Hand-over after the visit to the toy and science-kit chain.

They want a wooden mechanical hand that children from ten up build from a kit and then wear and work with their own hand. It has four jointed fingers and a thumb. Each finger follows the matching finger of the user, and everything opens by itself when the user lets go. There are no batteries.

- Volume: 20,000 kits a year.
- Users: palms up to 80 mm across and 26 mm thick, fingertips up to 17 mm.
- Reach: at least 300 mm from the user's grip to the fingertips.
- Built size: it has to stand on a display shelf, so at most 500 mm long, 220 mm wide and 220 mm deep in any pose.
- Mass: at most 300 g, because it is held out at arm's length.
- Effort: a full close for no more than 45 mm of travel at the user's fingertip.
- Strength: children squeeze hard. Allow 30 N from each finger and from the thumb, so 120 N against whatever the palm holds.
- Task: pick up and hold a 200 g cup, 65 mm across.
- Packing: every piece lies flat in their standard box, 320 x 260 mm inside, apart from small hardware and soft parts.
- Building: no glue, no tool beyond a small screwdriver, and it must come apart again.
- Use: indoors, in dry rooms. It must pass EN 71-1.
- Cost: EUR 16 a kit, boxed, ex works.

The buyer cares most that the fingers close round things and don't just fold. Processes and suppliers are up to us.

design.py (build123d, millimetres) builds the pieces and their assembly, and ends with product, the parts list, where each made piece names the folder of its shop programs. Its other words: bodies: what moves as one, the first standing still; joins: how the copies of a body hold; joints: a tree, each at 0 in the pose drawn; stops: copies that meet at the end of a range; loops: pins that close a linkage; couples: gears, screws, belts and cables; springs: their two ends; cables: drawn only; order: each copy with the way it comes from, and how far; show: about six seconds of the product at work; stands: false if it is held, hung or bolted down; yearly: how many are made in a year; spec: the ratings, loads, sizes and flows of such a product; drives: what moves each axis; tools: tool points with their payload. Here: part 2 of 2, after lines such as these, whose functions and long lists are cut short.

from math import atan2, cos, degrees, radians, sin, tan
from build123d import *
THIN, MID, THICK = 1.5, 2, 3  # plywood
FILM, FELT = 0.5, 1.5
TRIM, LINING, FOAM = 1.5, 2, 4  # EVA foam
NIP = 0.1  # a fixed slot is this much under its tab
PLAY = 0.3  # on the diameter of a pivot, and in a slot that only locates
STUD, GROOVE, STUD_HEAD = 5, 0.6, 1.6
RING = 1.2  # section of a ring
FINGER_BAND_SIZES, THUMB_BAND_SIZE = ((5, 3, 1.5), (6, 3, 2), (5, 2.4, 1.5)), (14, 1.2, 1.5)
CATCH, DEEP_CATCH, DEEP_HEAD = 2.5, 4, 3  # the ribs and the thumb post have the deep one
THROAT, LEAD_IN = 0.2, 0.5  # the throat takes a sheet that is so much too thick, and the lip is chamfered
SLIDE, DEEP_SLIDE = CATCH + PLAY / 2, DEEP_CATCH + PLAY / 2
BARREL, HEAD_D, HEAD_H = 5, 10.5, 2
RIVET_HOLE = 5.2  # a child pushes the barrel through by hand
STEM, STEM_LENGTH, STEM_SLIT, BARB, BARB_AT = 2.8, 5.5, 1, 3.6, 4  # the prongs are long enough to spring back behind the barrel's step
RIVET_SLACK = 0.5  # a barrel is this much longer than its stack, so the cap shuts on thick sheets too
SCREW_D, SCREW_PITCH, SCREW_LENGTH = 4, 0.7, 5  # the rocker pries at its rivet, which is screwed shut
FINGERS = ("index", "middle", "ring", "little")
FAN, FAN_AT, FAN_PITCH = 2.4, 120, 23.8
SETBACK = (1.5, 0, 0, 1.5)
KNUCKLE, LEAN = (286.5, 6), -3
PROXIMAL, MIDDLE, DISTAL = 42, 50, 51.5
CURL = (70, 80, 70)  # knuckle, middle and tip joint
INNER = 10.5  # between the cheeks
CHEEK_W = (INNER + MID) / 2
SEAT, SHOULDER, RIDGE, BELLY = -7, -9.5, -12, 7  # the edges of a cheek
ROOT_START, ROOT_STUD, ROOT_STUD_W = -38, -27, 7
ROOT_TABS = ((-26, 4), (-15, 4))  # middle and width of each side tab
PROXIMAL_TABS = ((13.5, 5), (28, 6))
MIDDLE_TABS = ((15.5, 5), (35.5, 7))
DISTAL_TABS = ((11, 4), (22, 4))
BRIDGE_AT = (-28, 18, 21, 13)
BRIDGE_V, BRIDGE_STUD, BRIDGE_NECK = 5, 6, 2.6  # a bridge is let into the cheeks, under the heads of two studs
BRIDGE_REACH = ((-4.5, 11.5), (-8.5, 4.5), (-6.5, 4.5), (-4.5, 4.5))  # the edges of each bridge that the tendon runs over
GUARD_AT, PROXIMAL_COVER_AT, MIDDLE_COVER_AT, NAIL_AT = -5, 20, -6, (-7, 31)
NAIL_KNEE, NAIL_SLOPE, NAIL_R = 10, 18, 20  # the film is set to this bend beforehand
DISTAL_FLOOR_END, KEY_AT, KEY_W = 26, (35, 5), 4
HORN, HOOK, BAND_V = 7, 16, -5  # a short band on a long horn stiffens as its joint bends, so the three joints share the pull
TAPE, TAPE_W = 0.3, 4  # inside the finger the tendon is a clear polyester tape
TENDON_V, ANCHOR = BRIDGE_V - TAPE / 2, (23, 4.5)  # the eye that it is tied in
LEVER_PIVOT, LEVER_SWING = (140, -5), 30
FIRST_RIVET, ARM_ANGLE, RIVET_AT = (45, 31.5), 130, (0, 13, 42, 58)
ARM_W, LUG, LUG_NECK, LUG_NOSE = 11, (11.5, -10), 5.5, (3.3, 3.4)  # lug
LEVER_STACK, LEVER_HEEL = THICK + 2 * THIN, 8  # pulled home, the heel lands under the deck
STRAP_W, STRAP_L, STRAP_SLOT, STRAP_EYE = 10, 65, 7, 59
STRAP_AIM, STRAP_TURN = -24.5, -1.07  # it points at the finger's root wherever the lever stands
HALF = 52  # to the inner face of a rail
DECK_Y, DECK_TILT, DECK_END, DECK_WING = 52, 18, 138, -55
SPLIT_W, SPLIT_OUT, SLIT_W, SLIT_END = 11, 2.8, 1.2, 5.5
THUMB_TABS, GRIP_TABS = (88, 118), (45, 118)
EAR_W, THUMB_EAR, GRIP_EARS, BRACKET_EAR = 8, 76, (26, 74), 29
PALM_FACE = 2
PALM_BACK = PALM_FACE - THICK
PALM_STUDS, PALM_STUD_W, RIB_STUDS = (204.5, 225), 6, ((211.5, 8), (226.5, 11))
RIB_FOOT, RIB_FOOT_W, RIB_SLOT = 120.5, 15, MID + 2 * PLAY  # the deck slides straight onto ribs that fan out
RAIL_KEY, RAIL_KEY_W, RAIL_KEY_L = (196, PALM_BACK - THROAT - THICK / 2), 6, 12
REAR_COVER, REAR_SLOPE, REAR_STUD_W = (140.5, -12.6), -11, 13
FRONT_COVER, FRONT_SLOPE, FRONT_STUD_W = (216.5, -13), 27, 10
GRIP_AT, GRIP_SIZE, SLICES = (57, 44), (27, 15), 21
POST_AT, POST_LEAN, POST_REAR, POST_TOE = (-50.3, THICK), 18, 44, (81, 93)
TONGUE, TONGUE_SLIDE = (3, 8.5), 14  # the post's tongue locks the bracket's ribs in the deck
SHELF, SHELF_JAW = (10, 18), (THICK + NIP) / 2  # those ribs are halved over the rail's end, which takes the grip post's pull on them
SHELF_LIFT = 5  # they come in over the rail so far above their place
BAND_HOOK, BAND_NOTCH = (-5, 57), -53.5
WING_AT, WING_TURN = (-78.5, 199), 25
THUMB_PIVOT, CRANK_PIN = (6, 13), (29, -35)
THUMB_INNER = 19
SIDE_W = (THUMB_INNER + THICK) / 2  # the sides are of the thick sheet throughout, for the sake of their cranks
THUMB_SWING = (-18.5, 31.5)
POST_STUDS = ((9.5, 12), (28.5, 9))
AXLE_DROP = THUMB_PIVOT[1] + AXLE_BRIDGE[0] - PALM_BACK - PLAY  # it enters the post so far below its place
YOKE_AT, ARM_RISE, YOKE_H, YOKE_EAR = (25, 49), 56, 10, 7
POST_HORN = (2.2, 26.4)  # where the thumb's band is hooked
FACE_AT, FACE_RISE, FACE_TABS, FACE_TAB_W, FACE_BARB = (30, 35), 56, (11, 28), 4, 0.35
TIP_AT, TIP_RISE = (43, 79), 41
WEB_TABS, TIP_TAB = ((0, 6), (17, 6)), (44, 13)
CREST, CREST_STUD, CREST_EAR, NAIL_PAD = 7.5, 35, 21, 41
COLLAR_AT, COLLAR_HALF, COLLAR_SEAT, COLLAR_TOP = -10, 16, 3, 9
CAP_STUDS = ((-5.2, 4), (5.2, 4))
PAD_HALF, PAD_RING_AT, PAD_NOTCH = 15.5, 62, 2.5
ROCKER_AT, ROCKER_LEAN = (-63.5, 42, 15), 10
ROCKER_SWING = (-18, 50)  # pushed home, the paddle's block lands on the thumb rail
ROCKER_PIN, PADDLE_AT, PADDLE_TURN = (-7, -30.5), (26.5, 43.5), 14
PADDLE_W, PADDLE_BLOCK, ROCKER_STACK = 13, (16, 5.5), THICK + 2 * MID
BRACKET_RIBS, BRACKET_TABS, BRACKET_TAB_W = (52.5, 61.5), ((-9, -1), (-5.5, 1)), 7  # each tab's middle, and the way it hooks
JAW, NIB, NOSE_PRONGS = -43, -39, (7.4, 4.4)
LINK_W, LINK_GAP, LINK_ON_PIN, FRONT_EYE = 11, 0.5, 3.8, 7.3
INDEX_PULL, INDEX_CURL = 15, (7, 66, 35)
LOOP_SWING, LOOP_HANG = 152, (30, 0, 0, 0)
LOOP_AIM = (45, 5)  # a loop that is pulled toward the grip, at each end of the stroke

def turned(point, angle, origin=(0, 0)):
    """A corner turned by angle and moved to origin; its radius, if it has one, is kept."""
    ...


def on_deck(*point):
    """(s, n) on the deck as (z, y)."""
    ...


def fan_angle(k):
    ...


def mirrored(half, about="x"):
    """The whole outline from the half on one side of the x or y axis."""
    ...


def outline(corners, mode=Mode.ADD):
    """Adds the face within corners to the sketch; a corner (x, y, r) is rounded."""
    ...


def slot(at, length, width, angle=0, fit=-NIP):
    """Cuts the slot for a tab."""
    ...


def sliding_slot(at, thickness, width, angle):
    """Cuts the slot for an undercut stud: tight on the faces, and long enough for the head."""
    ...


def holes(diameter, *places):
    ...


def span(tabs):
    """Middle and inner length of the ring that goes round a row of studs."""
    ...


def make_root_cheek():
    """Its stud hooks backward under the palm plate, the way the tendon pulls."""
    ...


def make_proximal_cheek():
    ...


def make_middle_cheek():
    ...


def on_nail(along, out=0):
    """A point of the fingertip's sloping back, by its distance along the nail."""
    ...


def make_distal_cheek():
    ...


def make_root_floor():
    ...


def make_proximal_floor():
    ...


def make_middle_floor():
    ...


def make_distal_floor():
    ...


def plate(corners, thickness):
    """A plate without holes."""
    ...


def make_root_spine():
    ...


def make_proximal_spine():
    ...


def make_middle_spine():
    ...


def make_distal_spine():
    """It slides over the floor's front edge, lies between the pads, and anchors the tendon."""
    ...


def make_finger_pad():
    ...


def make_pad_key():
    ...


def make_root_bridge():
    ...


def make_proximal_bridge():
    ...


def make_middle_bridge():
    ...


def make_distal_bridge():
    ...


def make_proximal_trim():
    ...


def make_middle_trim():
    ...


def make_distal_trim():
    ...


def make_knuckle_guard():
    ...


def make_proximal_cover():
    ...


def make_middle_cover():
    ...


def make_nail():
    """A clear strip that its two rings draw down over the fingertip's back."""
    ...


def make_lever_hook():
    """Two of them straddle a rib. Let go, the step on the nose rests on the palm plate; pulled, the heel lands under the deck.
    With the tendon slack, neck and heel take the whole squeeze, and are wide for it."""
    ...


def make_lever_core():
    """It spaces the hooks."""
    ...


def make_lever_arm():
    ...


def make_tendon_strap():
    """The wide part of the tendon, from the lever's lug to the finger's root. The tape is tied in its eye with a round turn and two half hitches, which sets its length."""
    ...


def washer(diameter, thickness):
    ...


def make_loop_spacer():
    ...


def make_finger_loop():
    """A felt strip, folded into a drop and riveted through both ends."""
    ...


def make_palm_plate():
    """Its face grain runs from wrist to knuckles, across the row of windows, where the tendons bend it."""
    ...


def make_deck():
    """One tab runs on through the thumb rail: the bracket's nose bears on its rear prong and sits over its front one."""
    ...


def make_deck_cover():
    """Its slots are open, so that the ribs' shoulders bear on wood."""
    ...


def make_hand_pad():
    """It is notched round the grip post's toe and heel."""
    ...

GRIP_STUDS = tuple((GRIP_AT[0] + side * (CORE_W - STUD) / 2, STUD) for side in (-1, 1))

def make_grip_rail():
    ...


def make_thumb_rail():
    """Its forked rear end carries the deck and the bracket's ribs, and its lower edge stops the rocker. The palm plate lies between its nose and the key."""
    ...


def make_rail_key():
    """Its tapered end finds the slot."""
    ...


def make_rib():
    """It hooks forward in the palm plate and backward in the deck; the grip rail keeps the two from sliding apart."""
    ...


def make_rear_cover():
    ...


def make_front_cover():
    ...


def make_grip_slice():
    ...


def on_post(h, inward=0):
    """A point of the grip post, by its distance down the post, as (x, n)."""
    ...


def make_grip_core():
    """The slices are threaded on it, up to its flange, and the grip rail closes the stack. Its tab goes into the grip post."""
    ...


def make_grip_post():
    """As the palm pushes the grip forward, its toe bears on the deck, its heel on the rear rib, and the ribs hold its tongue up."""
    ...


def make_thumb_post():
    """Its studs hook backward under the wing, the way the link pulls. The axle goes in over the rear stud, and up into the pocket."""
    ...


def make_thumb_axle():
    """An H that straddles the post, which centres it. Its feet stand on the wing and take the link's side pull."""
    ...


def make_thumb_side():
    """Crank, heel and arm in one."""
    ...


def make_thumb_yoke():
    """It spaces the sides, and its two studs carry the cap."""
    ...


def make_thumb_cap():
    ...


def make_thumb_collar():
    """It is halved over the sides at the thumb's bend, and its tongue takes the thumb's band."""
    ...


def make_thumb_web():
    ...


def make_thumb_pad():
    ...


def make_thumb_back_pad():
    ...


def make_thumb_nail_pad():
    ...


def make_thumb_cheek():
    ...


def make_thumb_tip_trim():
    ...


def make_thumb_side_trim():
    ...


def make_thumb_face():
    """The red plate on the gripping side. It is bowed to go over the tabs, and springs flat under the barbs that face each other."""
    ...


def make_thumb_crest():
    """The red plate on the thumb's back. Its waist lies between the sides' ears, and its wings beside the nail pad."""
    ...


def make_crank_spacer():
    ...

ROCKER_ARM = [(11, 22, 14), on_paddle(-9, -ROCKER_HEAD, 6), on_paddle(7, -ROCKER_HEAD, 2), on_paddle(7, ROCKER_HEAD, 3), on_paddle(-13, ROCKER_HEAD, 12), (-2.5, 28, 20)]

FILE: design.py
def make_rocker():
    a, b = ROCKER_PIN
    with BuildPart() as part:
        with BuildSketch():
            outline([(a - 8, b - 5, 6), (a + 5, b - 8, 6), (7.2, -2), *ROCKER_ARM, (-7.2, 1)])
            holes(RIVET_HOLE, (0, 0), ROCKER_PIN)
            slot(PADDLE_AT, 2 * MID, PADDLE_W, PADDLE_TURN)
        extrude(amount=THICK / 2, both=True)
    return part.part


def make_rocker_liner():
    with BuildPart() as part:
        with BuildSketch():
            outline([(9.5, 15), *ROCKER_ARM, (-4.8, 15)])
            slot(PADDLE_AT, 2 * MID, PADDLE_W, PADDLE_TURN)
        extrude(amount=MID / 2, both=True)
    return part.part


def make_paddle():
    """The user's thumb pushes it. It goes through the liners and the rocker, which it clamps between its block and a ring."""
    side, (width, depth) = PADDLE_W / 2, PADDLE_BLOCK
    return plate(mirrored([(-side, 15, 5), (-side, RING), (GROOVE - side, RING), (GROOVE - side, 0), (-side, 0), (-side, -ROCKER_STACK), (-width / 2, -ROCKER_STACK),
                           (-width / 2, -ROCKER_STACK - depth)], "y"), MID)


BRACKET_OUT = THICK + PLAY  # from the rocker's outer face


def make_bracket():
    """Its ribs hold it to the deck, and its nose, far ahead of them, bears on the deck's tab."""
    s, foot = ROCKER_AT[1], -12
    rear, front = THUMB_TABS[0] - s + SLIT_W / 2, THUMB_TABS[0] - s + SPLIT_W / 2 + PLAY
    with BuildPart() as part:
        with BuildSketch():
            outline([(-9, -21, 6), (60, -21, 1), (60, foot, 1), (front, foot), (front, -15), (rear, -15), (rear, foot), (38, foot), (34, -11, 3), (31, 0.5, 2), (9, 0.5, 2), (7, 7.5, 6),
                     (-8, 7.5, 6), (-22.5, -3, 4), (-19, -14, 4)])
            holes(BARREL + PLAY, (0, 0))
            for rib, (b, sense) in zip(BRACKET_RIBS, BRACKET_TABS):
                sliding_slot((rib - s, b - sense * SLIDE), THICK, BRACKET_TAB_W, 0)
            slot((BRACKET_EAR - s, -9.3), EAR_W, FOAM + 0.8, fit=0)
        extrude(amount=THICK / 2, both=True)
    return part.part


def bracket_rib(b, sense):
    """It hooks behind the bracket and sets its lean. It drops onto the thumb rail, with its nib in the deck, and the grip post's tongue, through its window, keeps it there."""
    def leaning(inward, down, *radius):
        return turned((inward, down, *radius), -ROCKER_LEAN, (ROCKER_AT[0], ROCKER_AT[2]))

    face, throat, half, top = BRACKET_OUT + THICK, BRACKET_OUT - THROAT, BRACKET_TAB_W / 2, -3.5
    notch = [(BAND_NOTCH + x, y) for x, y in ((-3, top), (-3, 0), (0, 0), (0, -RING - 0.1), (-1.5, -RING - 0.1), (-1.5, top))]
    nib = [(NIB + THICK / 2, top, 1), (NIB + THICK / 2, THICK, LEAD_IN), (NIB - THICK / 2, THICK, LEAD_IN), (NIB - THICK / 2, 0), (JAW, 0)]
    inner, outer = (side * SHELF_JAW - HALF - THICK / 2 for side in (1, -1))
    halving = [(inner, SHELF[0] + 4, LEAD_IN), (inner, SHELF[0]), (outer, SHELF[0]), (outer, SHELF[0] + 3, LEAD_IN)]
    hook = [(face, half - CATCH), (throat, half - CATCH), (throat, half - LEAD_IN), (throat - LEAD_IN, half), (PLAY, half), (PLAY, -half), (face, -half)]
    with BuildPart() as part:
        with BuildSketch():
            outline([leaning(face, -18), *notch, *nib, (JAW, 12, 3), (*on_post(TONGUE[1] + 4), 3), *halving, leaning(face, -1),
                     *(leaning(inward, b + sense * along) for inward, along in hook[::sense])])
            slot(on_post(sum(TONGUE) / 2), THICK + PLAY, TONGUE[1] - TONGUE[0] + NIP, -POST_LEAN, fit=0)
        extrude(amount=THICK / 2, both=True)
    return part.part


def make_bracket_rib():
    """The front rib hooks down."""
    return bracket_rib(*BRACKET_TABS[1])


def make_bracket_hook():
    """The rear rib, which the link's pull draws on, hooks up: once both are in the deck, the bracket can slide off neither."""
    return bracket_rib(*BRACKET_TABS[0])


def make_link_washer():
    return washer(11, THIN)


# ---------------------------------------------------------------- where things stand

SIDE = Plane(origin=(0, 0, 0), x_dir=(0, 0, 1), z_dir=(-1, 0, 0)).location  # a plate seen from the thumb's side
ACROSS = Rot(90, 0, 0)  # a plate that lies across two such plates
DECK = Pos(0, DECK_Y, 0) * Rot(90 + DECK_TILT, 0, 0)
DECK_SIDE = SIDE * Pos(0, DECK_Y) * Rot(0, 0, -DECK_TILT)
DECK_CROSS = DECK * Rot(-90, 0, 0)
RAYS = [Pos((k - 1.5) * FAN_PITCH, 0, FAN_AT) * Rot(0, fan_angle(k), 0) * Pos(0, 0, -FAN_AT) * SIDE for k in range(4)]
PULLED = (INDEX_PULL, 0, 0, 0)
CURLED = (INDEX_CURL, *[(0, 0, 0)] * 3)
LEVERS = [ray * Pos(*LEVER_PIVOT) * Rot(0, 0, pull) for ray, pull in zip(RAYS, PULLED)]
ARMS = [lever * Pos(*FIRST_RIVET) * Rot(0, 0, ARM_ANGLE) for lever in LEVERS]
LOOPS = [arm * Pos(RIVET_AT[3], 0) * Rot(0, 0, hang) for arm, hang in zip(ARMS, LOOP_HANG)]
STRAPS = [arm * Pos(*LUG) * Rot(0, 0, STRAP_AIM - ARM_ANGLE + STRAP_TURN * pull) for arm, pull in zip(ARMS, PULLED)]
ROOTS = [ray * Pos(KNUCKLE[0] - back, KNUCKLE[1]) for ray, back in zip(RAYS, SETBACK)]
PROXIMALS = [root * Rot(0, 0, LEAN + curl[0]) for root, curl in zip(ROOTS, CURLED)]
MIDDLES = [behind * Pos(PROXIMAL, 0) * Rot(0, 0, curl[1]) for behind, curl in zip(PROXIMALS, CURLED)]
DISTALS = [behind * Pos(MIDDLE, 0) * Rot(0, 0, curl[2]) for behind, curl in zip(MIDDLES, CURLED)]
SEGMENTS = list(zip(ROOTS, PROXIMALS, MIDDLES, DISTALS))
WING = Pos(WING_AT[0], 0, WING_AT[1]) * Rot(0, WING_TURN, 0) * SIDE
YOKE = WING * Pos(*YOKE_AT) * Rot(0, 0, ARM_RISE)
TIP = WING * Pos(*TIP_AT) * Rot(0, 0, TIP_RISE)
ROCKER = DECK_SIDE * Pos(ROCKER_AT[1], ROCKER_AT[2], -ROCKER_AT[0]) * Rot(-ROCKER_LEAN, 0, 0)
GRIP_POST = DECK_SIDE * Pos(0, POST_AT[1], -POST_AT[0]) * Rot(-POST_LEAN, 0, 0)
PADDLE = ROCKER * Pos(*PADDLE_AT) * Rot(0, 0, PADDLE_TURN + 90) * ACROSS


def spot(place, *point):
    return (place * Pos(*point)).position


def way(place, *direction):
    return spot(place, *direction) - place.position


LINK_OUT = THIN + LINK_GAP + THICK / 2
LINK_REAR = spot(ROCKER, *ROCKER_PIN, LINK_OUT)
LINK_FRONT = spot(WING, *CRANK_PIN, LINK_ON_PIN)
LINK_LENGTH = (LINK_FRONT - LINK_REAR).length
LINK = Plane(origin=LINK_REAR, x_dir=LINK_FRONT - LINK_REAR, z_dir=(LINK_FRONT - LINK_REAR).cross(way(ROCKER, 0, 1, 0))).location


def make_link():
    """Its front eye is oval: it meets the thumb's pin askew."""
    pin = way(LINK.inverse() * WING, 0, 0, 1)
    with BuildPart() as part:
        with BuildSketch():
            outline(mirrored([(-13, -LINK_W / 2, 4), (LINK_LENGTH - 25, -LINK_W / 2), (LINK_LENGTH + 6.5, -6.8, 6)]))
            holes(BARREL + PLAY, (0, 0))
            with Locations((LINK_LENGTH, 0)):
                SlotOverall(FRONT_EYE, BARREL + PLAY, rotation=round(degrees(atan2(pin.Y, pin.X))), mode=Mode.SUBTRACT)
        extrude(amount=THICK / 2, both=True)
    return part.part


# ---------------------------------------------------------------- bought

def rivet_head():
    return [(0, HEAD_H), (HEAD_D / 2, HEAD_H - 0.4, 1), (HEAD_D / 2, 0)]


def make_rivet(grip):
    """The barrel of a two-part nylon snap rivet, under its head from z = 0 down."""
    with BuildPart() as part:
        with BuildSketch(Plane.XZ):
            outline([*rivet_head(), (BARREL / 2, 0), (BARREL / 2, -grip), (STEM / 2 + 0.1, -grip), (STEM / 2 + 0.1, BARB_AT - grip), (BARB / 2 + 0.1, BARB_AT - grip),
                     (BARB / 2 + 0.1, STEM_LENGTH + 0.2 - grip), (0, STEM_LENGTH + 0.2 - grip)])
        revolve(axis=Axis.Z)
    return part.part


def make_rivet_cap():
    """Its split stem snaps into the barrel. The barb is oval, and so is round when the prongs close."""
    with BuildPart() as part:
        with BuildSketch(Plane.XZ):
            outline([*rivet_head(), (STEM / 2, 0), (STEM / 2, -BARB_AT), (0, -BARB_AT)])
        revolve(axis=Axis.Z)
        with BuildSketch(Plane.XY.offset(-BARB_AT)):
            SlotOverall(BARB, STEM)
        extrude(amount=BARB_AT - STEM_LENGTH, taper=20)
        Box(STEM_SLIT, BARB + 1, STEM_LENGTH, align=(Align.CENTER, Align.CENTER, Align.MAX), mode=Mode.SUBTRACT)
    return part.part


def make_screw_rivet(grip):
    """The barrel of a nylon screw rivet (binding post), tapped M4."""
    with BuildPart() as part:
        with BuildSketch(Plane.XZ):
            outline([*rivet_head(), (BARREL / 2, 0), (BARREL / 2, -grip), (SCREW_D / 2, -grip), (SCREW_D / 2, 0), (0, 0)])
        revolve(axis=Axis.Z)
    return part.part


def make_rivet_screw():
    """It is tightened against the barrel's end, which leaves the plates free."""
    with BuildPart() as part:
        with BuildSketch(Plane.XZ):
            outline([*rivet_head(), (SCREW_D / 2, 0), (SCREW_D / 2, -SCREW_LENGTH), (0, -SCREW_LENGTH)])
        revolve(axis=Axis.Z)
        with Locations((0, 0, HEAD_H)):
            Box(1, HEAD_D, HEAD_H, mode=Mode.SUBTRACT)
    return part.part


def make_ring(length, width, height=RING, thickness=RING):
    """A silicone ring or rubber band as it lies, stretched round length x width."""
    with BuildPart() as part:
        with BuildSketch():
            RectangleRounded(length + 2 * thickness, width + 2 * thickness, thickness + 0.6)
            RectangleRounded(length, width, 0.6, mode=Mode.SUBTRACT)
        extrude(amount=height / 2, both=True)
    return part.part


def make_band(finger, joint):
    """The return band of a finger's joint, as that joint stretches it."""
    return make_ring(finger[joint][1], MID, *FINGER_BAND_SIZES[joint][1:])


def make_bracket_band():
    """It keeps the bracket's ribs from rattling, and dips round the hook there."""
    x, ribs = BAND_HOOK[0], (BRACKET_RIBS[1] - BRACKET_RIBS[0] + THICK) / 2
    with BuildPart() as part:
        with BuildSketch():
            for out, mode in ((RING, Mode.ADD), (0, Mode.SUBTRACT)):
                outline(mirrored([(BAND_NOTCH - out, -ribs - out, 0.6 + out), (NIB + THICK / 2, -ribs - out), (x + 2.5 + out, -4 - out, 2 + out)]), mode)
        extrude(amount=THICK, both=True)
        with BuildSketch(Plane.XZ):
            outline([(BAND_NOTCH - 3, 0), (x - 4, 0), (x - 1, -2), (x + 5, -2), (x + 5, RING - 2), (x - 0.6, RING - 2), (x - 3.6, RING), (BAND_NOTCH - 3, RING)])
        extrude(amount=10, both=True, mode=Mode.INTERSECT)
    return part.part


def pair(w):
    """One on each side."""
    return Pos(0, 0, w), Pos(0, 0, -w)


def on_edge(at, heading, out):
    """Something that lies across an edge, its middle plane so far out from it."""
    return Pos(*at) * Rot(0, 0, heading) * Pos(0, -out) * ACROSS


def on_studs(at, heading, base):
    return on_edge(at, heading, base + RING / 2)


def side_rings(tabs, half):
    return [Pos(span(tabs)[0], 0) * side for side in pair(half + RING / 2)]


def stretched(place, ends):
    """The place and the inner length of a band between two hooks."""
    a, b = ends
    return Plane(origin=(a + b) / 2, x_dir=b - a, z_dir=(b - a).cross(way(place, 0, 0, 1))).location, (b - a).length


def riveted(places, grip):
    """Barrels and caps through stacks whose middles are at places."""
    return [p * Pos(0, 0, grip / 2) for p in places], [p * Pos(0, 0, -grip / 2) * Rot(180, 0, 0) for p in places]


STARTS = (0, PROXIMAL, MIDDLE)
BAND_ENDS = [[(spot(s[j], STARTS[j] + HORN, BAND_V), spot(s[j + 1], HOOK, BAND_V)) for j in range(3)] for s in SEGMENTS]
RETURNS = [[stretched(ray, ends) for ends in finger] for ray, finger in zip(RAYS, BAND_ENDS)]
THUMB_BAND_ENDS = (spot(WING, *turned((GROOVE - STUD / 2, 1 + RING / 2), ARM_RISE, POST_HORN)), spot(TIP, COLLAR_AT + MID / 2, COLLAR_TOP + 1.5 * RING))
THUMB_BAND = stretched(WING, THUMB_BAND_ENDS)

# The rings across two cheeks: the segment, and the place on it
CROSS_RINGS = [(1, on_studs((GUARD_AT, RIDGE), 0, FILM)), (1, on_studs((PROXIMAL_COVER_AT, SHOULDER), 0, FILM)), (2, on_studs((MIDDLE_COVER_AT, RIDGE), 0, FILM)),
               (3, on_studs((NAIL_AT[0], RIDGE), 0, FILM)), (3, on_studs(on_nail(NAIL_AT[1]), NAIL_SLOPE, FILM))]

OUTER, THUMB_OUTER = INNER + 2 * MID, THUMB_INNER + 2 * THICK
SHORT_GRIP, LONG_GRIP, CRANK_GRIP = (stack + RIVET_SLACK for stack in (LEVER_STACK, LEVER_STACK + 2 * THIN, THUMB_OUTER))
PIVOT_GRIP = BRACKET_OUT + THICK
LINK_GRIP = 2 * (THICK + LINK_GAP) + 3 * THIN
LINK_STACK = ROCKER * Pos(*ROCKER_PIN, LINK_GRIP / 2 - THICK - THIN)
SHORT_RIVETS = riveted([p for lever, arm in zip(LEVERS, ARMS) for p in (lever, arm)], SHORT_GRIP)
LONG_RIVETS = riveted([arm * Pos(d, 0) for arm in ARMS for d in RIVET_AT[1:]], LONG_GRIP)
CRANK_RIVET = riveted([WING * Pos(*CRANK_PIN)], CRANK_GRIP)
PIVOT_RIVET = riveted([ROCKER * Pos(0, 0, -PIVOT_GRIP / 2)], PIVOT_GRIP)
LINK_RIVET = riveted([LINK_STACK], LINK_GRIP)


def copies(piece, places):
    return [place * piece for place in places]


def both(frames, w):
    return [frame * side for frame in frames for side in pair(w)]


def each(frames, *places):
    return [frame * place for frame in frames for place in places]


if __name__ == "__main__":
    assembly = Compound(children=[
        Pos(0, PALM_FACE - THICK / 2, 0) * ACROSS * make_palm_plate(),  # Palm plate-1
        DECK * Pos(0, 0, -THICK / 2) * make_deck(),  # Deck-1
        DECK * Pos(0, 0, LINING / 2) * make_deck_cover(),  # Deck cover-1
        DECK * Pos(0, 0, -THICK - FOAM / 2) * make_hand_pad(),  # Hand pad-1
        Pos(HALF + THICK / 2, 0, 0) * SIDE * make_grip_rail(),  # Grip rail-1
        Pos(-HALF - THICK / 2, 0, 0) * SIDE * make_thumb_rail(),  # Thumb rail-1
        SIDE * Pos(*RAIL_KEY, HALF + THICK / 2) * ACROSS * make_rail_key(),  # Rail key-1
        *copies(make_rib(), RAYS),  # Rib
        SIDE * on_edge(REAR_COVER, REAR_SLOPE, FILM / 2) * Rot(0, 0, -90) * make_rear_cover(),  # Rear cover-1
        SIDE * on_edge(FRONT_COVER, FRONT_SLOPE, FILM / 2) * Rot(0, 0, -90) * make_front_cover(),  # Front cover-1
        *copies(make_grip_core(), both([DECK * Pos(0, GRIP_AT[0], -GRIP_AT[1])], THICK / 2)),  # Grip core
        GRIP_POST * make_grip_post(),  # Grip post-1
        *copies(make_grip_slice(), [DECK_SIDE * Pos(*GRIP_AT, (SLICES - i - 0.5) * FOAM - HALF) for i in range(SLICES)]),  # Grip slice
        *copies(make_lever_hook(), both(LEVERS, (LEVER_STACK - THIN) / 2)),  # Lever hook
        *copies(make_lever_core(), ARMS),  # Lever core
        *copies(make_lever_arm(), both(ARMS, (LEVER_STACK + THIN) / 2)),  # Lever arm
        *copies(make_loop_spacer(), each(ARMS, Pos(RIVET_AT[3], 0))),  # Loop spacer
        *copies(make_finger_loop(), each(LOOPS, ACROSS)),  # Finger loop
        *copies(make_tendon_strap(), each(STRAPS, ACROSS)),  # Tendon strap
        *copies(make_root_cheek(), both(ROOTS, CHEEK_W)),  # Root cheek
        *copies(make_root_floor(), each(ROOTS, ACROSS)),  # Root floor
        *copies(make_root_spine(), ROOTS),  # Root spine
        *copies(make_root_bridge(), each(ROOTS, Pos(BRIDGE_AT[0], BRIDGE_V + THICK / 2) * ACROSS)),  # Root bridge
        *copies(make_proximal_cheek(), both(PROXIMALS, CHEEK_W)),  # Proximal cheek
        *copies(make_proximal_floor(), each(PROXIMALS, ACROSS)),  # Proximal floor
        *copies(make_proximal_spine(), PROXIMALS),  # Proximal spine
        *copies(make_proximal_bridge(), each(PROXIMALS, Pos(BRIDGE_AT[1], BRIDGE_V + THICK / 2) * ACROSS)),  # Proximal bridge
        *copies(make_proximal_trim(), both(PROXIMALS, (OUTER + TRIM) / 2)),  # Proximal trim
        *copies(make_knuckle_guard(), each(PROXIMALS, on_edge((0, RIDGE), 0, FILM / 2))),  # Knuckle guard
        *copies(make_proximal_cover(), each(PROXIMALS, on_edge((0, SHOULDER), 0, FILM / 2))),  # Proximal cover
        *copies(make_middle_cheek(), both(MIDDLES, CHEEK_W)),  # Middle cheek
        *copies(make_middle_floor(), each(MIDDLES, ACROSS)),  # Middle floor
        *copies(make_middle_spine(), MIDDLES),  # Middle spine
        *copies(make_middle_bridge(), each(MIDDLES, Pos(BRIDGE_AT[2], BRIDGE_V + THICK / 2) * ACROSS)),  # Middle bridge
        *copies(make_middle_trim(), both(MIDDLES, (OUTER + TRIM) / 2)),  # Middle trim
        *copies(make_middle_cover(), each(MIDDLES, on_edge((0, RIDGE), 0, FILM / 2))),  # Middle cover
        *copies(make_distal_cheek(), both(DISTALS, CHEEK_W)),  # Distal cheek
        *copies(make_distal_floor(), each(DISTALS, ACROSS)),  # Distal floor
        *copies(make_distal_spine(), DISTALS),  # Distal spine
        *copies(make_distal_bridge(), each(DISTALS, Pos(BRIDGE_AT[3], BRIDGE_V + THICK / 2) * ACROSS)),  # Distal bridge
        *copies(make_distal_trim(), both(DISTALS, (OUTER + TRIM) / 2)),  # Distal trim
        *copies(make_nail(), DISTALS),  # Nail
        *copies(make_finger_pad(), both(DISTALS, (MID + FOAM) / 2)),  # Finger pad
        *copies(make_pad_key(), each(DISTALS, Pos(*KEY_AT) * ACROSS)),  # Pad key
        WING * make_thumb_post(),  # Thumb post-1
        WING * Pos(*THUMB_PIVOT) * Rot(0, 90, 0) * make_thumb_axle(),  # Thumb axle-1
        *copies(make_thumb_side(), both([WING], SIDE_W)),  # Thumb side
        YOKE * Rot(0, 0, 90) * ACROSS * make_thumb_yoke(),  # Thumb yoke-1
        YOKE * Pos(0, (YOKE_H + MID) / 2) * ACROSS * make_thumb_cap(),  # Thumb cap-1
        TIP * Pos(COLLAR_AT, 0) * Rot(0, 90, 0) * make_thumb_collar(),  # Thumb collar-1
        TIP * ACROSS * make_thumb_web(),  # Thumb web-1
        *copies(make_thumb_cheek(), both([TIP], (THUMB_OUTER + MID) / 2)),  # Thumb cheek
        TIP * Pos(0, -(MID + FOAM) / 2) * ACROSS * make_thumb_pad(),  # Thumb pad-1
        TIP * Pos(0, (MID + FOAM) / 2) * ACROSS * make_thumb_back_pad(),  # Thumb back pad-1
        TIP * Pos(0, (MID + 3 * FOAM) / 2) * ACROSS * make_thumb_nail_pad(),  # Thumb nail pad-1
        *copies(make_thumb_tip_trim(), both([TIP], (THUMB_OUTER + FILM) / 2 + MID)),  # Thumb tip trim
        *copies(make_thumb_side_trim(), both([YOKE], (THUMB_OUTER + FILM) / 2)),  # Thumb side trim
        WING * on_edge(FACE_AT, FACE_RISE, FILM / 2) * make_thumb_face(),  # Thumb face-1
        TIP * Pos(0, CREST + FILM / 2) * ACROSS * make_thumb_crest(),  # Thumb crest-1
        *copies(make_crank_spacer(), [WING * Pos(*CRANK_PIN, (i + 0.5) * THICK - THUMB_INNER / 2) for i in range(3)]),  # Crank spacer
        LINK * make_link(),  # Link-1
        *copies(make_link_washer(), [*both([LINK_STACK], (LINK_GRIP - THIN) / 2), ROCKER * Pos(*ROCKER_PIN, THIN / 2)]),  # Link washer
        ROCKER * Pos(0, 0, -THICK / 2) * make_rocker(),  # Rocker-1
        *copies(make_rocker_liner(), both([ROCKER * Pos(0, 0, -THICK - MID)], MID / 2)),  # Rocker liner
        *copies(make_paddle(), both([PADDLE], MID / 2)),  # Paddle
        ROCKER * Pos(0, 0, -BRACKET_OUT - THICK / 2) * make_bracket(),  # Bracket-1
        DECK_CROSS * Pos(0, 0, BRACKET_RIBS[1]) * make_bracket_rib(),  # Bracket rib-1
        DECK_CROSS * Pos(0, 0, BRACKET_RIBS[0]) * make_bracket_hook(),  # Bracket hook-1
        *copies(make_rivet(SHORT_GRIP), SHORT_RIVETS[0]),  # Short rivet
        *copies(make_rivet(LONG_GRIP), LONG_RIVETS[0]),  # Long rivet
        *copies(make_rivet(CRANK_GRIP), CRANK_RIVET[0]),  # Crank rivet
        *copies(make_screw_rivet(PIVOT_GRIP), PIVOT_RIVET[0]),  # Rocker rivet
        *copies(make_rivet_screw(), PIVOT_RIVET[1]),  # Rocker screw
        *copies(make_rivet(LINK_GRIP), LINK_RIVET[0]),  # Link rivet
        *copies(make_rivet_cap(), SHORT_RIVETS[1] + LONG_RIVETS[1] + CRANK_RIVET[1] + LINK_RIVET[1]),  # Rivet cap
        *copies(make_ring(STUD - 2 * GROOVE, OUTER), [s[j] * place for s in SEGMENTS for j, place in CROSS_RINGS]),  # Cross ring
        *copies(make_ring(BRIDGE_STUD - 2 * GROOVE, OUTER), [f * on_studs((t, BRIDGE_V), 180, THICK) for s in SEGMENTS for f, t in zip(s, BRIDGE_AT)]),  # Bridge ring
        *copies(make_ring(ROOT_STUD_W - 2 * GROOVE, OUTER), each(ROOTS, on_studs((ROOT_STUD, PALM_FACE - KNUCKLE[1]), 0, THICK))),  # Knuckle ring
        *copies(make_ring(span(ROOT_TABS)[1], MID), each(ROOTS, *side_rings(ROOT_TABS, OUTER / 2)) + each(DISTALS, *side_rings(DISTAL_TABS, OUTER / 2 + TRIM))),  # Short side ring
        *copies(make_ring(span(PROXIMAL_TABS)[1], MID), each(PROXIMALS, *side_rings(PROXIMAL_TABS, OUTER / 2 + TRIM))),  # Side ring
        *copies(make_ring(span(MIDDLE_TABS)[1], MID), each(MIDDLES, *side_rings(MIDDLE_TABS, OUTER / 2 + TRIM))),  # Long side ring
        *copies(make_ring(span(RIB_STUDS)[1], MID), each(RAYS, on_studs((span(RIB_STUDS)[0], PALM_BACK), 180, THICK))),  # Rib ring
        *copies(make_ring(RIB_FOOT_W - 2 * GROOVE, MID), each(RAYS, on_studs(on_deck(RIB_FOOT, 0), 180 - DECK_TILT, THICK))),  # Deck ring
        *copies(make_ring(REAR_STUD_W - 2 * GROOVE, MID), each(RAYS, on_studs(REAR_COVER, REAR_SLOPE, FILM))),  # Rear cover ring
        *copies(make_ring(FRONT_STUD_W - 2 * GROOVE, MID), each(RAYS, on_studs(FRONT_COVER, FRONT_SLOPE, FILM))),  # Front cover ring
        SIDE * Pos(sum(PALM_STUDS) / 2, PALM_FACE - THICK / 2, -HALF - THICK - RING / 2) * make_ring(span([(z, PALM_STUD_W) for z in PALM_STUDS])[1], THICK),  # Rail ring-1
        DECK_SIDE * Pos(*GRIP_AT, -HALF - THICK - RING / 2) * make_ring(span(GRIP_STUDS)[1], 2 * THICK),  # Grip ring-1
        *copies(make_ring(LUG_NOSE[1] - 2 * GROOVE, LEVER_STACK), each(ARMS, on_studs((LUG[0], LUG[1] - LUG_NOSE[0]), 90, 1))),  # Lug ring
        WING * on_studs((span(POST_STUDS)[0], PALM_FACE), 0, THICK) * make_ring(span(POST_STUDS)[1], THICK),  # Post ring-1
        *copies(make_ring(span(WEB_TABS)[1], MID), each([TIP], *side_rings(WEB_TABS, THUMB_OUTER / 2 + MID))),  # Web ring
        *copies(make_ring(span([TIP_TAB])[1], MID), each([TIP], *side_rings([TIP_TAB], THUMB_OUTER / 2 + MID + FILM))),  # Thumb tip ring
        *copies(make_ring(MID, YOKE_EAR - 2 * GROOVE), both([YOKE], THUMB_OUTER / 2 + FILM + RING / 2)),  # Yoke ring
        TIP * on_studs((CREST_STUD, CREST), 180, FILM) * make_ring(STUD - 2 * GROOVE, THUMB_OUTER),  # Crest ring-1
        YOKE * on_studs((0, YOKE_H / 2), 180, MID) * make_ring(MID, span(CAP_STUDS)[1]),  # Cap ring-1
        TIP * Pos(PAD_RING_AT, FOAM / 2) * Rot(0, 90, 0) * make_ring(2 * (PAD_HALF - PAD_NOTCH), MID + 3 * FOAM - 0.6),  # Pad ring-1
        PADDLE * on_studs((0, 0), 180, 0) * make_ring(PADDLE_W - 2 * GROOVE, 2 * MID),  # Paddle ring-1
        DECK * Pos(0, BAND_HOOK[1]) * make_bracket_band(),  # Bracket band-1
        *copies(make_band(RETURNS[1], 0), [finger[0][0] for finger in RETURNS[1:]]),  # Knuckle band
        *copies(make_band(RETURNS[1], 1), [finger[1][0] for finger in RETURNS[1:]]),  # Return band
        *copies(make_band(RETURNS[1], 2), [finger[2][0] for finger in RETURNS[1:]]),  # Tip band
        RETURNS[0][0][0] * make_band(RETURNS[0], 0),  # Index knuckle band-1
        RETURNS[0][1][0] * make_band(RETURNS[0], 1),  # Index middle band-1
        RETURNS[0][2][0] * make_band(RETURNS[0], 2),  # Index tip band-1
        THUMB_BAND[0] * make_ring(THUMB_BAND[1], THICK, *THUMB_BAND_SIZE[1:]),  # Thumb band-1
    ])


# ---------------------------------------------------------------- the product

def n(piece, *numbers):
    return [f"{piece}-{i}" for i in numbers or (1,)]


def of(piece, k, count=1, first=0):
    """The copies of a piece that belong to finger k."""
    return n(piece, *range(first + k * count + 1, first + (k + 1) * count + 1))

def xyz(vector):
    return [round(c, 4) for c in vector]


def put(names, towards, travel):
    return {"put": names, "from": xyz(towards), "travel": travel}


def hook_in(names, back, towards, travel, slide=SLIDE):
    """An undercut stud comes out by sliding back first."""
    return {"put": names, "path": [xyz(back * slide), xyz(Vector(towards) * travel)]}


def from_sides(names, place, travel):
    return [put([name], way(place, 0, 0, side), travel) for name, side in zip(names, (1, -1))]


def stretch_on(names):
    return [{"put": [name], "in_place": "wound"} for name in names]


def rivet_steps(barrel, cap, place, grip, stem=STEM_LENGTH):
    return [put([barrel], way(place, 0, 0, 1), grip + 1), put([cap], way(place, 0, 0, -1), stem + 1)]


def hinge(name, on, moves, place, span, sense=1, **more):
    return {"name": name, "type": "hinge", "on": on, "moves": moves, "at": xyz(place.position), "axis": xyz(way(place, 0, 0, sense)), "range": span, **more}


WOOD, BLUE, RED, AMBER = "maple", "#1458b0 rubber", "#a5101e plastic", "#e0ac48 rubber"
SHEETS = {
    ("plywood", WOOD): [
        "Palm plate", "Deck", "Grip rail", "Thumb rail", "Rail key", "Rib", "Grip core", "Grip post", "Lever hook", "Lever core", "Lever arm", "Loop spacer", "Pad key",
        *(f"{segment} {piece}" for segment in ("Root", "Proximal", "Middle", "Distal") for piece in ("cheek", "floor", "spine", "bridge")),
        "Thumb post", "Thumb axle", "Thumb side", "Thumb yoke", "Thumb cap", "Thumb collar", "Thumb web", "Thumb cheek", "Crank spacer", "Link", "Link washer", "Rocker", "Rocker liner",
        "Paddle", "Bracket", "Bracket rib", "Bracket hook"],
    ("foam", BLUE): ["Deck cover", "Hand pad", "Grip slice", "Proximal trim", "Middle trim", "Distal trim", "Finger pad", "Thumb pad", "Thumb back pad", "Thumb nail pad"],
    ("PET", RED): ["Front cover", "Proximal cover", "Middle cover", "Thumb tip trim", "Thumb side trim", "Thumb face", "Thumb crest"],
    ("PET", "#dc4466 plastic"): ["Rear cover"],
    ("PET", "clear"): ["Knuckle guard", "Nail", "Tendon strap"],
    ("felt", "light grey felt"): ["Finger loop"],
}
RIVETS = {"Short rivet": SHORT_GRIP, "Long rivet": LONG_GRIP, "Crank rivet": CRANK_GRIP, "Link rivet": LINK_GRIP}
# Rings and bands by their slack inner diameter; each is drawn as it lies stretched
RINGS = {"Cross ring": 8, "Bridge ring": 8, "Knuckle ring": 9, "Short side ring": 7, "Side ring": 8, "Long side ring": 12, "Rib ring": 12, "Deck ring": 7, "Rear cover ring": 6,
         "Front cover ring": 5, "Rail ring": 12, "Grip ring": 8, "Post ring": 14, "Web ring": 12, "Thumb tip ring": 6, "Yoke ring": 4, "Crest ring": 12, "Pad ring": 18,
         "Paddle ring": 7, "Lug ring": 4, "Cap ring": 7, "Bracket band": 24}
RING_FINISH = {"Knuckle ring": "white rubber", "Pad ring": "white rubber", "Bracket band": "#f0b4a8 rubber", "Thumb band": "#f4d8d0 rubber"}
FINGER_BANDS, INDEX_BANDS = ("Knuckle band", "Return band", "Tip band"), [f"Index {joint} band" for joint in ("knuckle", "middle", "tip")]
# The fingers' bands are three articles, listed under a name for each length that they are stretched to
BANDS = {"Thumb band": THUMB_BAND_SIZE, **dict(zip(FINGER_BANDS, FINGER_BAND_SIZES)), **dict(zip(INDEX_BANDS, FINGER_BAND_SIZES))}

pieces = {name: {"folder": name.lower().replace(" ", "_"), "material": material, "finish": finish} for (material, finish), names in SHEETS.items() for name in names}
for name in ("Nail", "Tendon strap"):
    pieces[name]["flexible"] = True
pieces |= {name: {"bought": f"nylon snap rivet, {BARREL} mm barrel for a grip of {grip:g} mm", "material": "PA6", "finish": "black plastic"} for name, grip in RIVETS.items()}
pieces["Rivet cap"] = {"bought": f"nylon snap rivet cap, {HEAD_D} mm", "material": "PA6", "finish": "black plastic"}
pieces["Rocker rivet"] = {"bought": f"nylon screw rivet, {BARREL} mm barrel tapped M{SCREW_D}, for a grip of {PIVOT_GRIP:g} mm", "material": "PA6", "finish": "black plastic",
                          "threads": [{"male": False, "d": SCREW_D, "pitch": SCREW_PITCH, "from": [0, 0, -PIVOT_GRIP], "to": [0, 0, 0]}]}
pieces["Rocker screw"] = {"bought": f"nylon screw for a screw rivet, M{SCREW_D} x {SCREW_LENGTH}, slotted", "material": "PA6", "finish": "black plastic",
                          "threads": [{"male": True, "d": SCREW_D, "pitch": SCREW_PITCH, "from": [0, 0, 0], "to": [0, 0, -SCREW_LENGTH]}]}
pieces |= {name: {"bought": f"silicone elastic band {d} x {RING} ({name.lower()})", "material": "silicone", "finish": RING_FINISH.get(name, AMBER)}
           for name, d in RINGS.items()}
pieces |= {name: {"bought": f"rubber band {d} x {w} x {t} ({name.lower()})", "material": "rubber NR", "finish": RING_FINISH.get(name, "#c87830 rubber")}
           for name, (d, w, t) in BANDS.items()}

bodies, joins, joints, stops, couples, springs, cables, finger_steps, lever_steps = {"frame": []}, [], [], [], [], [], [], [], []
for k, finger in enumerate(FINGERS):
    kinds, frames = ("Root", "Proximal", "Middle", "Distal"), SEGMENTS[k]
    names = ["frame", *(f"{finger} {kind.lower()}" for kind in kinds[1:])]
    cheeks = [of(f"{kind} cheek", k, 2) for kind in kinds]
    floors, spines, bridges = ([f"{kind} {piece}-{k + 1}" for kind in kinds] for piece in ("floor", "spine", "bridge"))
    trims = [[], *(of(f"{kind} trim", k, 2) for kind in kinds[1:])]
    covers = [[], of("Proximal cover", k) + of("Knuckle guard", k), of("Middle cover", k), of("Nail", k)]
    cross = [[ring for ring, (on, _) in zip(of("Cross ring", k, len(CROSS_RINGS)), CROSS_RINGS) if on == j] + [of("Bridge ring", k, 4)[j]] for j in range(4)]
    sides = [of("Short side ring", k, 2), of("Side ring", k, 2), of("Long side ring", k, 2), of("Short side ring", k, 2, 8)]
    pads, key = of("Finger pad", k, 2), f"Pad key-{k + 1}"
    bands = [f"{band}-{k}" for band in FINGER_BANDS] if k else [f"{band}-1" for band in INDEX_BANDS]
    for j in range(4):
        bodies.setdefault(names[j], []).extend([*cheeks[j], floors[j], spines[j], bridges[j], *trims[j], *covers[j], *cross[j], *sides[j]])
        joins += [[floors[j], other, "press"] for other in cheeks[j] + [spines[j]] * (j < 3)]
    bodies[names[3]] += [*pads, key]
    joins += [[key, other, "press"] for other in cheeks[3]]
    joins += [[other, "Palm plate-1", "press"] for other in cheeks[0]]  # hooked, and tight on the faces only

    lever, pull = f"{finger} lever", PULLED[k]
    hooks, arms, core, loop, spacer = of("Lever hook", k, 2), of("Lever arm", k, 2), f"Lever core-{k + 1}", f"Finger loop-{k + 1}", f"Loop spacer-{k + 1}"
    barrels, caps = of("Short rivet", k, 2) + of("Long rivet", k, 3), of("Rivet cap", k, 2) + of("Rivet cap", k, 3, 8)
    strap, keeper = f"Tendon strap-{k + 1}", f"Lug ring-{k + 1}"
    bodies |= {lever: [*hooks, *arms, core, keeper, *barrels, *caps], f"{finger} loop": [loop, spacer], f"{finger} strap": [strap]}
    joins += [[cap, barrel, "snap"] for cap, barrel in zip(caps, barrels)]
    # As the user's finger closes over the grip, its loop swivels on the rivet.
    swivel = [side * LOOP_SWING - LOOP_HANG[k] for side in (-1, 1)]
    # The strap rocks on its lug more than it bends, and the tendon's pull aims it
    joints += [hinge(lever, "frame", lever, LEVERS[k], [-pull, LEVER_SWING - pull], holds_by="hand"),
               hinge(f"{finger} loop", lever, f"{finger} loop", LOOPS[k], swivel, holds_by="hand"),
               hinge(f"{finger} strap", lever, f"{finger} strap", STRAPS[k], [STRAP_TURN * (LEVER_SWING - pull), -STRAP_TURN * pull], flexes=strap)]
    couples.append({"follows": f"{finger} strap", "drive": lever, "ratio": STRAP_TURN, "cable": True})
    # Let go, a lever rests on the palm plate. Pulled, it lands on the deck as its finger closes, so a harder squeeze goes into the frame and not into the finger's pegs.
    stops += [{"joint": lever, "at": at - pull, "between": [hooks[0], other]} for at, other in ((0, "Palm plate-1"), (LEVER_SWING, "Deck-1"))]

    for j, joint in enumerate(("knuckle", "middle joint", "tip joint")):
        name, bent = f"{finger} {joint}", CURLED[k][j]
        joints.append(hinge(name, names[j], names[j + 1], frames[j + 1], [-bent, CURL[j] - bent]))
        if name == "index knuckle":  # the index closes into the palm when the thumb is open; otherwise the two pinch
            joints[-1]["after"] = {"rocker": ROCKER_SWING[0], "index lever": LEVER_SWING - INDEX_PULL}
        stops += [{"joint": name, "at": at, "between": [cheeks[j + 1][0], cheeks[j][0]]} for at in (-bent, CURL[j] - bent)]
        bodies[names[j]].append(bands[j])
        springs.append({"copy": bands[j], "from": [names[j], xyz(BAND_ENDS[k][j][0])], "to": [names[j + 1], xyz(BAND_ENDS[k][j][1])]})
        # The tendon sets the sum of a finger's three angles, and the bands' rising torque shares it out, evenly until the tip lags near the end
        if k or j == 2:
            couples.append({"follows": name, "drive": lever, "ratio": CURL[j] / LEVER_SWING, "cable": True})

    # The tape is tied in the strap's eye and in the distal spine. The tendon is listed whole, strap and tape, from the lug on
    cables.append({"d": TAPE, "finish": "clear", "through": [
        [lever, xyz(STRAPS[k].position), xyz(way(STRAPS[k], 1, 0, 0))],
        [f"{finger} strap", xyz(spot(STRAPS[k], STRAP_EYE, 0)), xyz(way(STRAPS[k], 1, 0, 0))],
        *([names[j], xyz(spot(frames[j], BRIDGE_AT[j] + edge, TENDON_V)), xyz(way(frames[j], 1, 0, 0))] for j in range(4) for edge in BRIDGE_REACH[j]),
        [names[3], xyz(spot(frames[3], *ANCHOR, (MID + TAPE) / 2)), xyz(way(frames[3], 1, 0, 0))]]})

    # The tape is tied in the distal spine before the pads go on, and in the strap last, with the lever pulled home and the finger closed.
    steps = []
    for j in range(4):
        frame = frames[j]
        steps += [put([floors[j]], way(frame, 0, 1, 0), 12), put([spines[j]], way(frame, *((1, 0, 0) if j == 3 else (0, -1, 0))), 20)]
        if j == 3:
            steps += [put([key], way(frame, 0, 0, 1), 16), *from_sides(pads, frame, 12)]
        steps += [put([bridges[j]], way(frame, 0, 1, 0), 10), *from_sides(cheeks[j], frame, 8)]
    steps += stretch_on(bands)
    for j in range(4):
        frame = frames[j]
        steps += [*from_sides(trims[j], frame, 6), *(put([cover], way(frame, 0, -1, 0), 6) for cover in covers[j])]
        steps += stretch_on(cross[j] + sides[j])
    finger_steps += [{"group": f"{finger} finger", "steps": steps}, hook_in([f"@{finger} finger"], way(ROOTS[k], 1, 0, 0), (0, 1, 0), 30), *stretch_on(of("Knuckle ring", k))]

    arm = ARMS[k]
    steps = [{"put": [core]}, *from_sides(hooks, arm, 5), *rivet_steps(barrels[1], caps[1], arm, SHORT_GRIP), put([arms[1]], way(arm, 0, 0, -1), 5),
             put([loop], way(arm, 0, 1, 0), 20), put([spacer], way(arm, 0, 1, 0), 15), put([arms[0]], way(arm, 0, 0, 1), 5),
             *(step for i in (2, 3, 4) for step in rivet_steps(barrels[i], caps[i], arm, LONG_GRIP))]
    lever_steps += [{"group": lever, "steps": steps}, put([f"@{lever}"], (0, 1, 0), 40), *rivet_steps(barrels[0], caps[0], arm, SHORT_GRIP),
                    {"put": [strap], "in_place": "threaded"}, *stretch_on([keeper])]  # the strap is bowed over the lug's nose

thumb_sides, thumb_cheeks, liners, paddles, grip_cores = (n(piece, 1, 2) for piece in ("Thumb side", "Thumb cheek", "Rocker liner", "Paddle", "Grip core"))
bracket_ribs = ["Bracket hook-1", "Bracket rib-1"]
thumb_pads = ["Thumb pad-1", "Thumb back pad-1", "Thumb nail pad-1"]
thumb_rings = [*n("Web ring", 1, 2), *n("Thumb tip ring", 1, 2), *n("Yoke ring", 1, 2), "Crest ring-1", "Cap ring-1", "Pad ring-1"]
bodies["thumb"] = [*thumb_sides, *thumb_cheeks, *thumb_pads, *thumb_rings, "Thumb yoke-1", "Thumb cap-1", "Thumb collar-1", "Thumb web-1",
                   *n("Thumb tip trim", 1, 2), *n("Thumb side trim", 1, 2), "Thumb face-1", "Thumb crest-1", *n("Crank spacer", 1, 2, 3), "Crank rivet-1", "Rivet cap-21"]
bodies["rocker"] = ["Rocker-1", *liners, *paddles, "Paddle ring-1", "Rocker rivet-1", "Rocker screw-1", "Link rivet-1", "Rivet cap-22", *n("Link washer", 1, 2, 3)]
bodies["link"] = ["Link-1"]
# The thumb post and the bracket's ribs are hooked and tight on their faces only, and the thumb's yoke and web and the grip's cores on their edges only
joins += [[a, b, "press"] for a, b in [
    ("Thumb post-1", "Palm plate-1"), ("Thumb axle-1", "Thumb post-1"), ("Palm plate-1", "Grip rail-1"), ("Deck-1", "Thumb rail-1"), ("Deck-1", "Grip rail-1"),
    ("Rail key-1", "Thumb rail-1"), *((core, end) for core in grip_cores for end in ("Grip rail-1", "Grip post-1")),
    *((rib, other) for rib in bracket_ribs for other in ("Deck-1", "Bracket-1")),
    *((side, other) for side in thumb_sides for other in ("Thumb yoke-1", "Thumb web-1", "Thumb collar-1")),
    ("Thumb cap-1", "Thumb yoke-1"), *((other, "Thumb web-1") for other in thumb_cheeks),
    *(("Rocker-1", paddle) for paddle in paddles)]]
joins += [[a, b, "snap"] for a, b in [("Rivet cap-21", "Crank rivet-1"), ("Rivet cap-22", "Link rivet-1"), *(("Thumb face-1", side) for side in thumb_sides)]]
joints += [
    hinge("rocker", "frame", "rocker", ROCKER, list(ROCKER_SWING), -1, holds_by="hand"),
    hinge("thumb", "frame", "thumb", WING * Pos(*THUMB_PIVOT), list(THUMB_SWING), -1),
    # The link's rear eye is a loose hole on a rivet, which lets it rock a little
    {"name": "link", "type": "ball", "on": "rocker", "moves": "link", "at": xyz(LINK_REAR), "axis": xyz(way(ROCKER, 0, 0, 1)), "range": {"tilt": [-5, 5], "lean": [-5, 5], "turn": [-30, 55]}}]
stops += [{"joint": "rocker", "at": at, "between": between} for at, between in zip(ROCKER_SWING, (["Thumb side-1", "Palm plate-1"], ["Paddle-1", "Thumb rail-1"]))]
springs.append({"copy": "Thumb band-1", "from": ["frame", xyz(THUMB_BAND_ENDS[0])], "to": ["thumb", xyz(THUMB_BAND_ENDS[1])]})

DOWN, FORWARD = way(DECK, 0, 0, -1), way(DECK, 0, 1, 0)
order = [
    {"put": ["Palm plate-1"]}, *(hook_in(of("Rib", k), way(ray, -1, 0, 0), (0, -1, 0), 10, DEEP_SLIDE) for k, ray in enumerate(RAYS)), *stretch_on(n("Rib ring", 1, 2, 3, 4)),
    {"group": "deck", "steps": [{"put": ["Deck-1"]}, put(["Deck cover-1"], -DOWN, 5), put(["Thumb rail-1"], (-1, 0, 0), 10)]},
    hook_in(["@deck"], -FORWARD, DOWN, 30, DEEP_SLIDE), *stretch_on(n("Deck ring", 1, 2, 3, 4)), put(["Rail key-1"], (-1, 0, 0), RAIL_KEY_L),
    {"group": "rocker", "steps": [
        {"put": ["Rocker-1"]}, *(put([liner], way(ROCKER, 0, 0, -1), 5) for liner in liners), *(put([paddle], way(ROCKER, 0, 0, -1), 25) for paddle in paddles),
        *stretch_on(["Paddle ring-1"]), put(["Bracket-1"], way(ROCKER, 0, 0, -1), 5), *rivet_steps("Rocker rivet-1", "Rocker screw-1", ROCKER, PIVOT_GRIP, SCREW_LENGTH),
        *(hook_in([rib], way(ROCKER, 0, -sense, 0), way(ROCKER, 0, 0, -1), 10) for rib, (_, sense) in zip(bracket_ribs, BRACKET_TABS))]},
    hook_in(["@rocker"], -DOWN, (-1, 0, 0), 30, SHELF_LIFT), hook_in(["Grip post-1"], -FORWARD, way(GRIP_POST, 0, 1, 0), 20, TONGUE_SLIDE), *stretch_on(["Bracket band-1"]),
    put(["Hand pad-1"], (1, 0, 0), 120),
    {"group": "grip", "steps": [{"put": ["Grip core-1"]}, put(["Grip core-2"], DOWN, 5), *(put([f"Grip slice-{i + 1}"], (1, 0, 0), 100) for i in range(SLICES)),
                                put(["Grip rail-1"], (1, 0, 0), 10), *stretch_on(["Grip ring-1"])]},
    put(["@grip"], (1, 0, 0), 20), *stretch_on(["Rail ring-1"]),
    *lever_steps, *finger_steps,
    {"group": "thumb", "steps": [
        {"put": ["Thumb post-1"]}, hook_in(["Thumb axle-1"], way(WING, 0, -1, 0), way(WING, -1, 0, 0), 15, AXLE_DROP),
        put(["Thumb side-2"], way(WING, 0, 0, -1), 5), put(["Thumb yoke-1", "Thumb web-1"], way(WING, 0, 0, 1), 12), put(["Thumb side-1"], way(WING, 0, 0, 1), 12),
        *from_sides(thumb_cheeks, WING, 8), *from_sides(n("Thumb tip trim", 1, 2), WING, 5), *from_sides(n("Thumb side trim", 1, 2), WING, 5),
        *(put([pad], way(TIP, 0, side, 0), 12) for pad, side in zip(thumb_pads, (-1, 1, 1))),
        put(["Thumb cap-1"], way(YOKE, 0, 1, 0), 8), put(["Thumb collar-1"], way(TIP, 0, 1, 0), 12),
        put(["Thumb face-1"], way(WING * Rot(0, 0, FACE_RISE), 0, -1, 0), 4), put(["Thumb crest-1"], way(TIP, 0, 1, 0), 5), *stretch_on([*thumb_rings, "Thumb band-1"])]},
    # The cranks go down their slots first, and then the thumb moves forward for the post's studs to go in.
    {"put": ["@thumb"], "path": [xyz(way(WING, *move)) for move in ((DEEP_SLIDE, 0, 0), (0, 8, 0), (-DEEP_SLIDE, 0, 0), (0, 42, 0))]}, *stretch_on(["Post ring-1"]),
    put(["Link washer-3"], way(ROCKER, 0, 0, 1), 4), put(["Link-1"], way(ROCKER, 0, -1, 0), 20), *(put([spacer], (0, -1, 0), 15) for spacer in n("Crank spacer", 1, 2, 3)),
    *rivet_steps("Crank rivet-1", "Rivet cap-21", WING, CRANK_GRIP),
    *from_sides(n("Link washer", 1, 2), ROCKER, 4), *rivet_steps("Link rivet-1", "Rivet cap-22", ROCKER, LINK_GRIP),
    put(["Rear cover-1"], way(SIDE * Rot(0, 0, REAR_SLOPE), 0, -1, 0), 10), put(["Front cover-1"], way(SIDE * Rot(0, 0, FRONT_SLOPE), 0, -1, 0), 10),
    *stretch_on(n("Rear cover ring", 1, 2, 3, 4) + n("Front cover ring", 1, 2, 3, 4))]


def hand(pulls, rocker):
    """The joints' values with each lever so far through its swing."""
    move = {f"{finger} lever": pull * LEVER_SWING - drawn for finger, pull, drawn in zip(FINGERS, pulls, PULLED)}
    move |= {f"{finger} loop": LOOP_AIM[0] + pull * (LOOP_AIM[1] - LOOP_AIM[0]) - hang for finger, pull, hang in zip(FINGERS, pulls, LOOP_HANG)}
    return move | {"index knuckle": pulls[0] * CURL[0] - INDEX_CURL[0], "index middle joint": pulls[0] * CURL[1] - INDEX_CURL[1], "rocker": rocker}


product = {
    "name": "Wooden mechanical hand kit",
    "yearly": 20000,
    "pieces": pieces,
    "bodies": bodies,
    "joins": joins,
    "joints": joints,
    "stops": stops,
    # The link's front eye is oval, and rocks on its rivet as well as turning
    "loops": [{"between": ["link", "thumb"], "at": xyz(LINK_FRONT), "axis": xyz(way(WING, 0, 0, 1))}],
    "couples": couples,
    "springs": springs,
    # Nothing is electric: the only cables are the four tendons.
    "cables": cables,
    "drives": [],  # the user's fingers and thumb are the only drive
    "order": order,
    "show": [
        {"move": hand((0, 0, 0, 0), ROCKER_SWING[0]), "seconds": 1},
        {"move": hand((0.4, 0.4, 0.4, 0.4), ROCKER_SWING[1]), "seconds": 1.2},
        {"move": hand((0, 0, 1, 1), 20), "seconds": 1},
        {"move": hand((0, 0, 0, 0), ROCKER_SWING[0]), "seconds": 1},
        {"move": hand((1, 1, 1, 1), ROCKER_SWING[0]), "seconds": 1.2},
        {"move": hand((0, 0, 0, 0), ROCKER_SWING[0]), "seconds": 1}],
    "stands": False,
    "tools": [{"on": "Thumb pad-1", "at": xyz(spot(TIP, 60, -5)), "payload_kg": 0.2}],
    # The loads are those of a hand that pulls or pushes with 30 N on each finger and on the thumb.
    "spec": {"grams": 250, "size": [163, 180, 430], "work": [
        {"drive": "middle lever", "by": "finger", "out": "middle knuckle", "travel": CURL[0]},
        {"drive": "rocker", "by": "finger", "out": "thumb", "travel": 49}], "loads": [
        {"on": "Grip core-1", "newtons": 120, "way": xyz(FORWARD)}, *({"joint": f"{finger} lever", "newtons": 30} for finger in FINGERS), {"joint": "rocker", "newtons": 30}]},
}
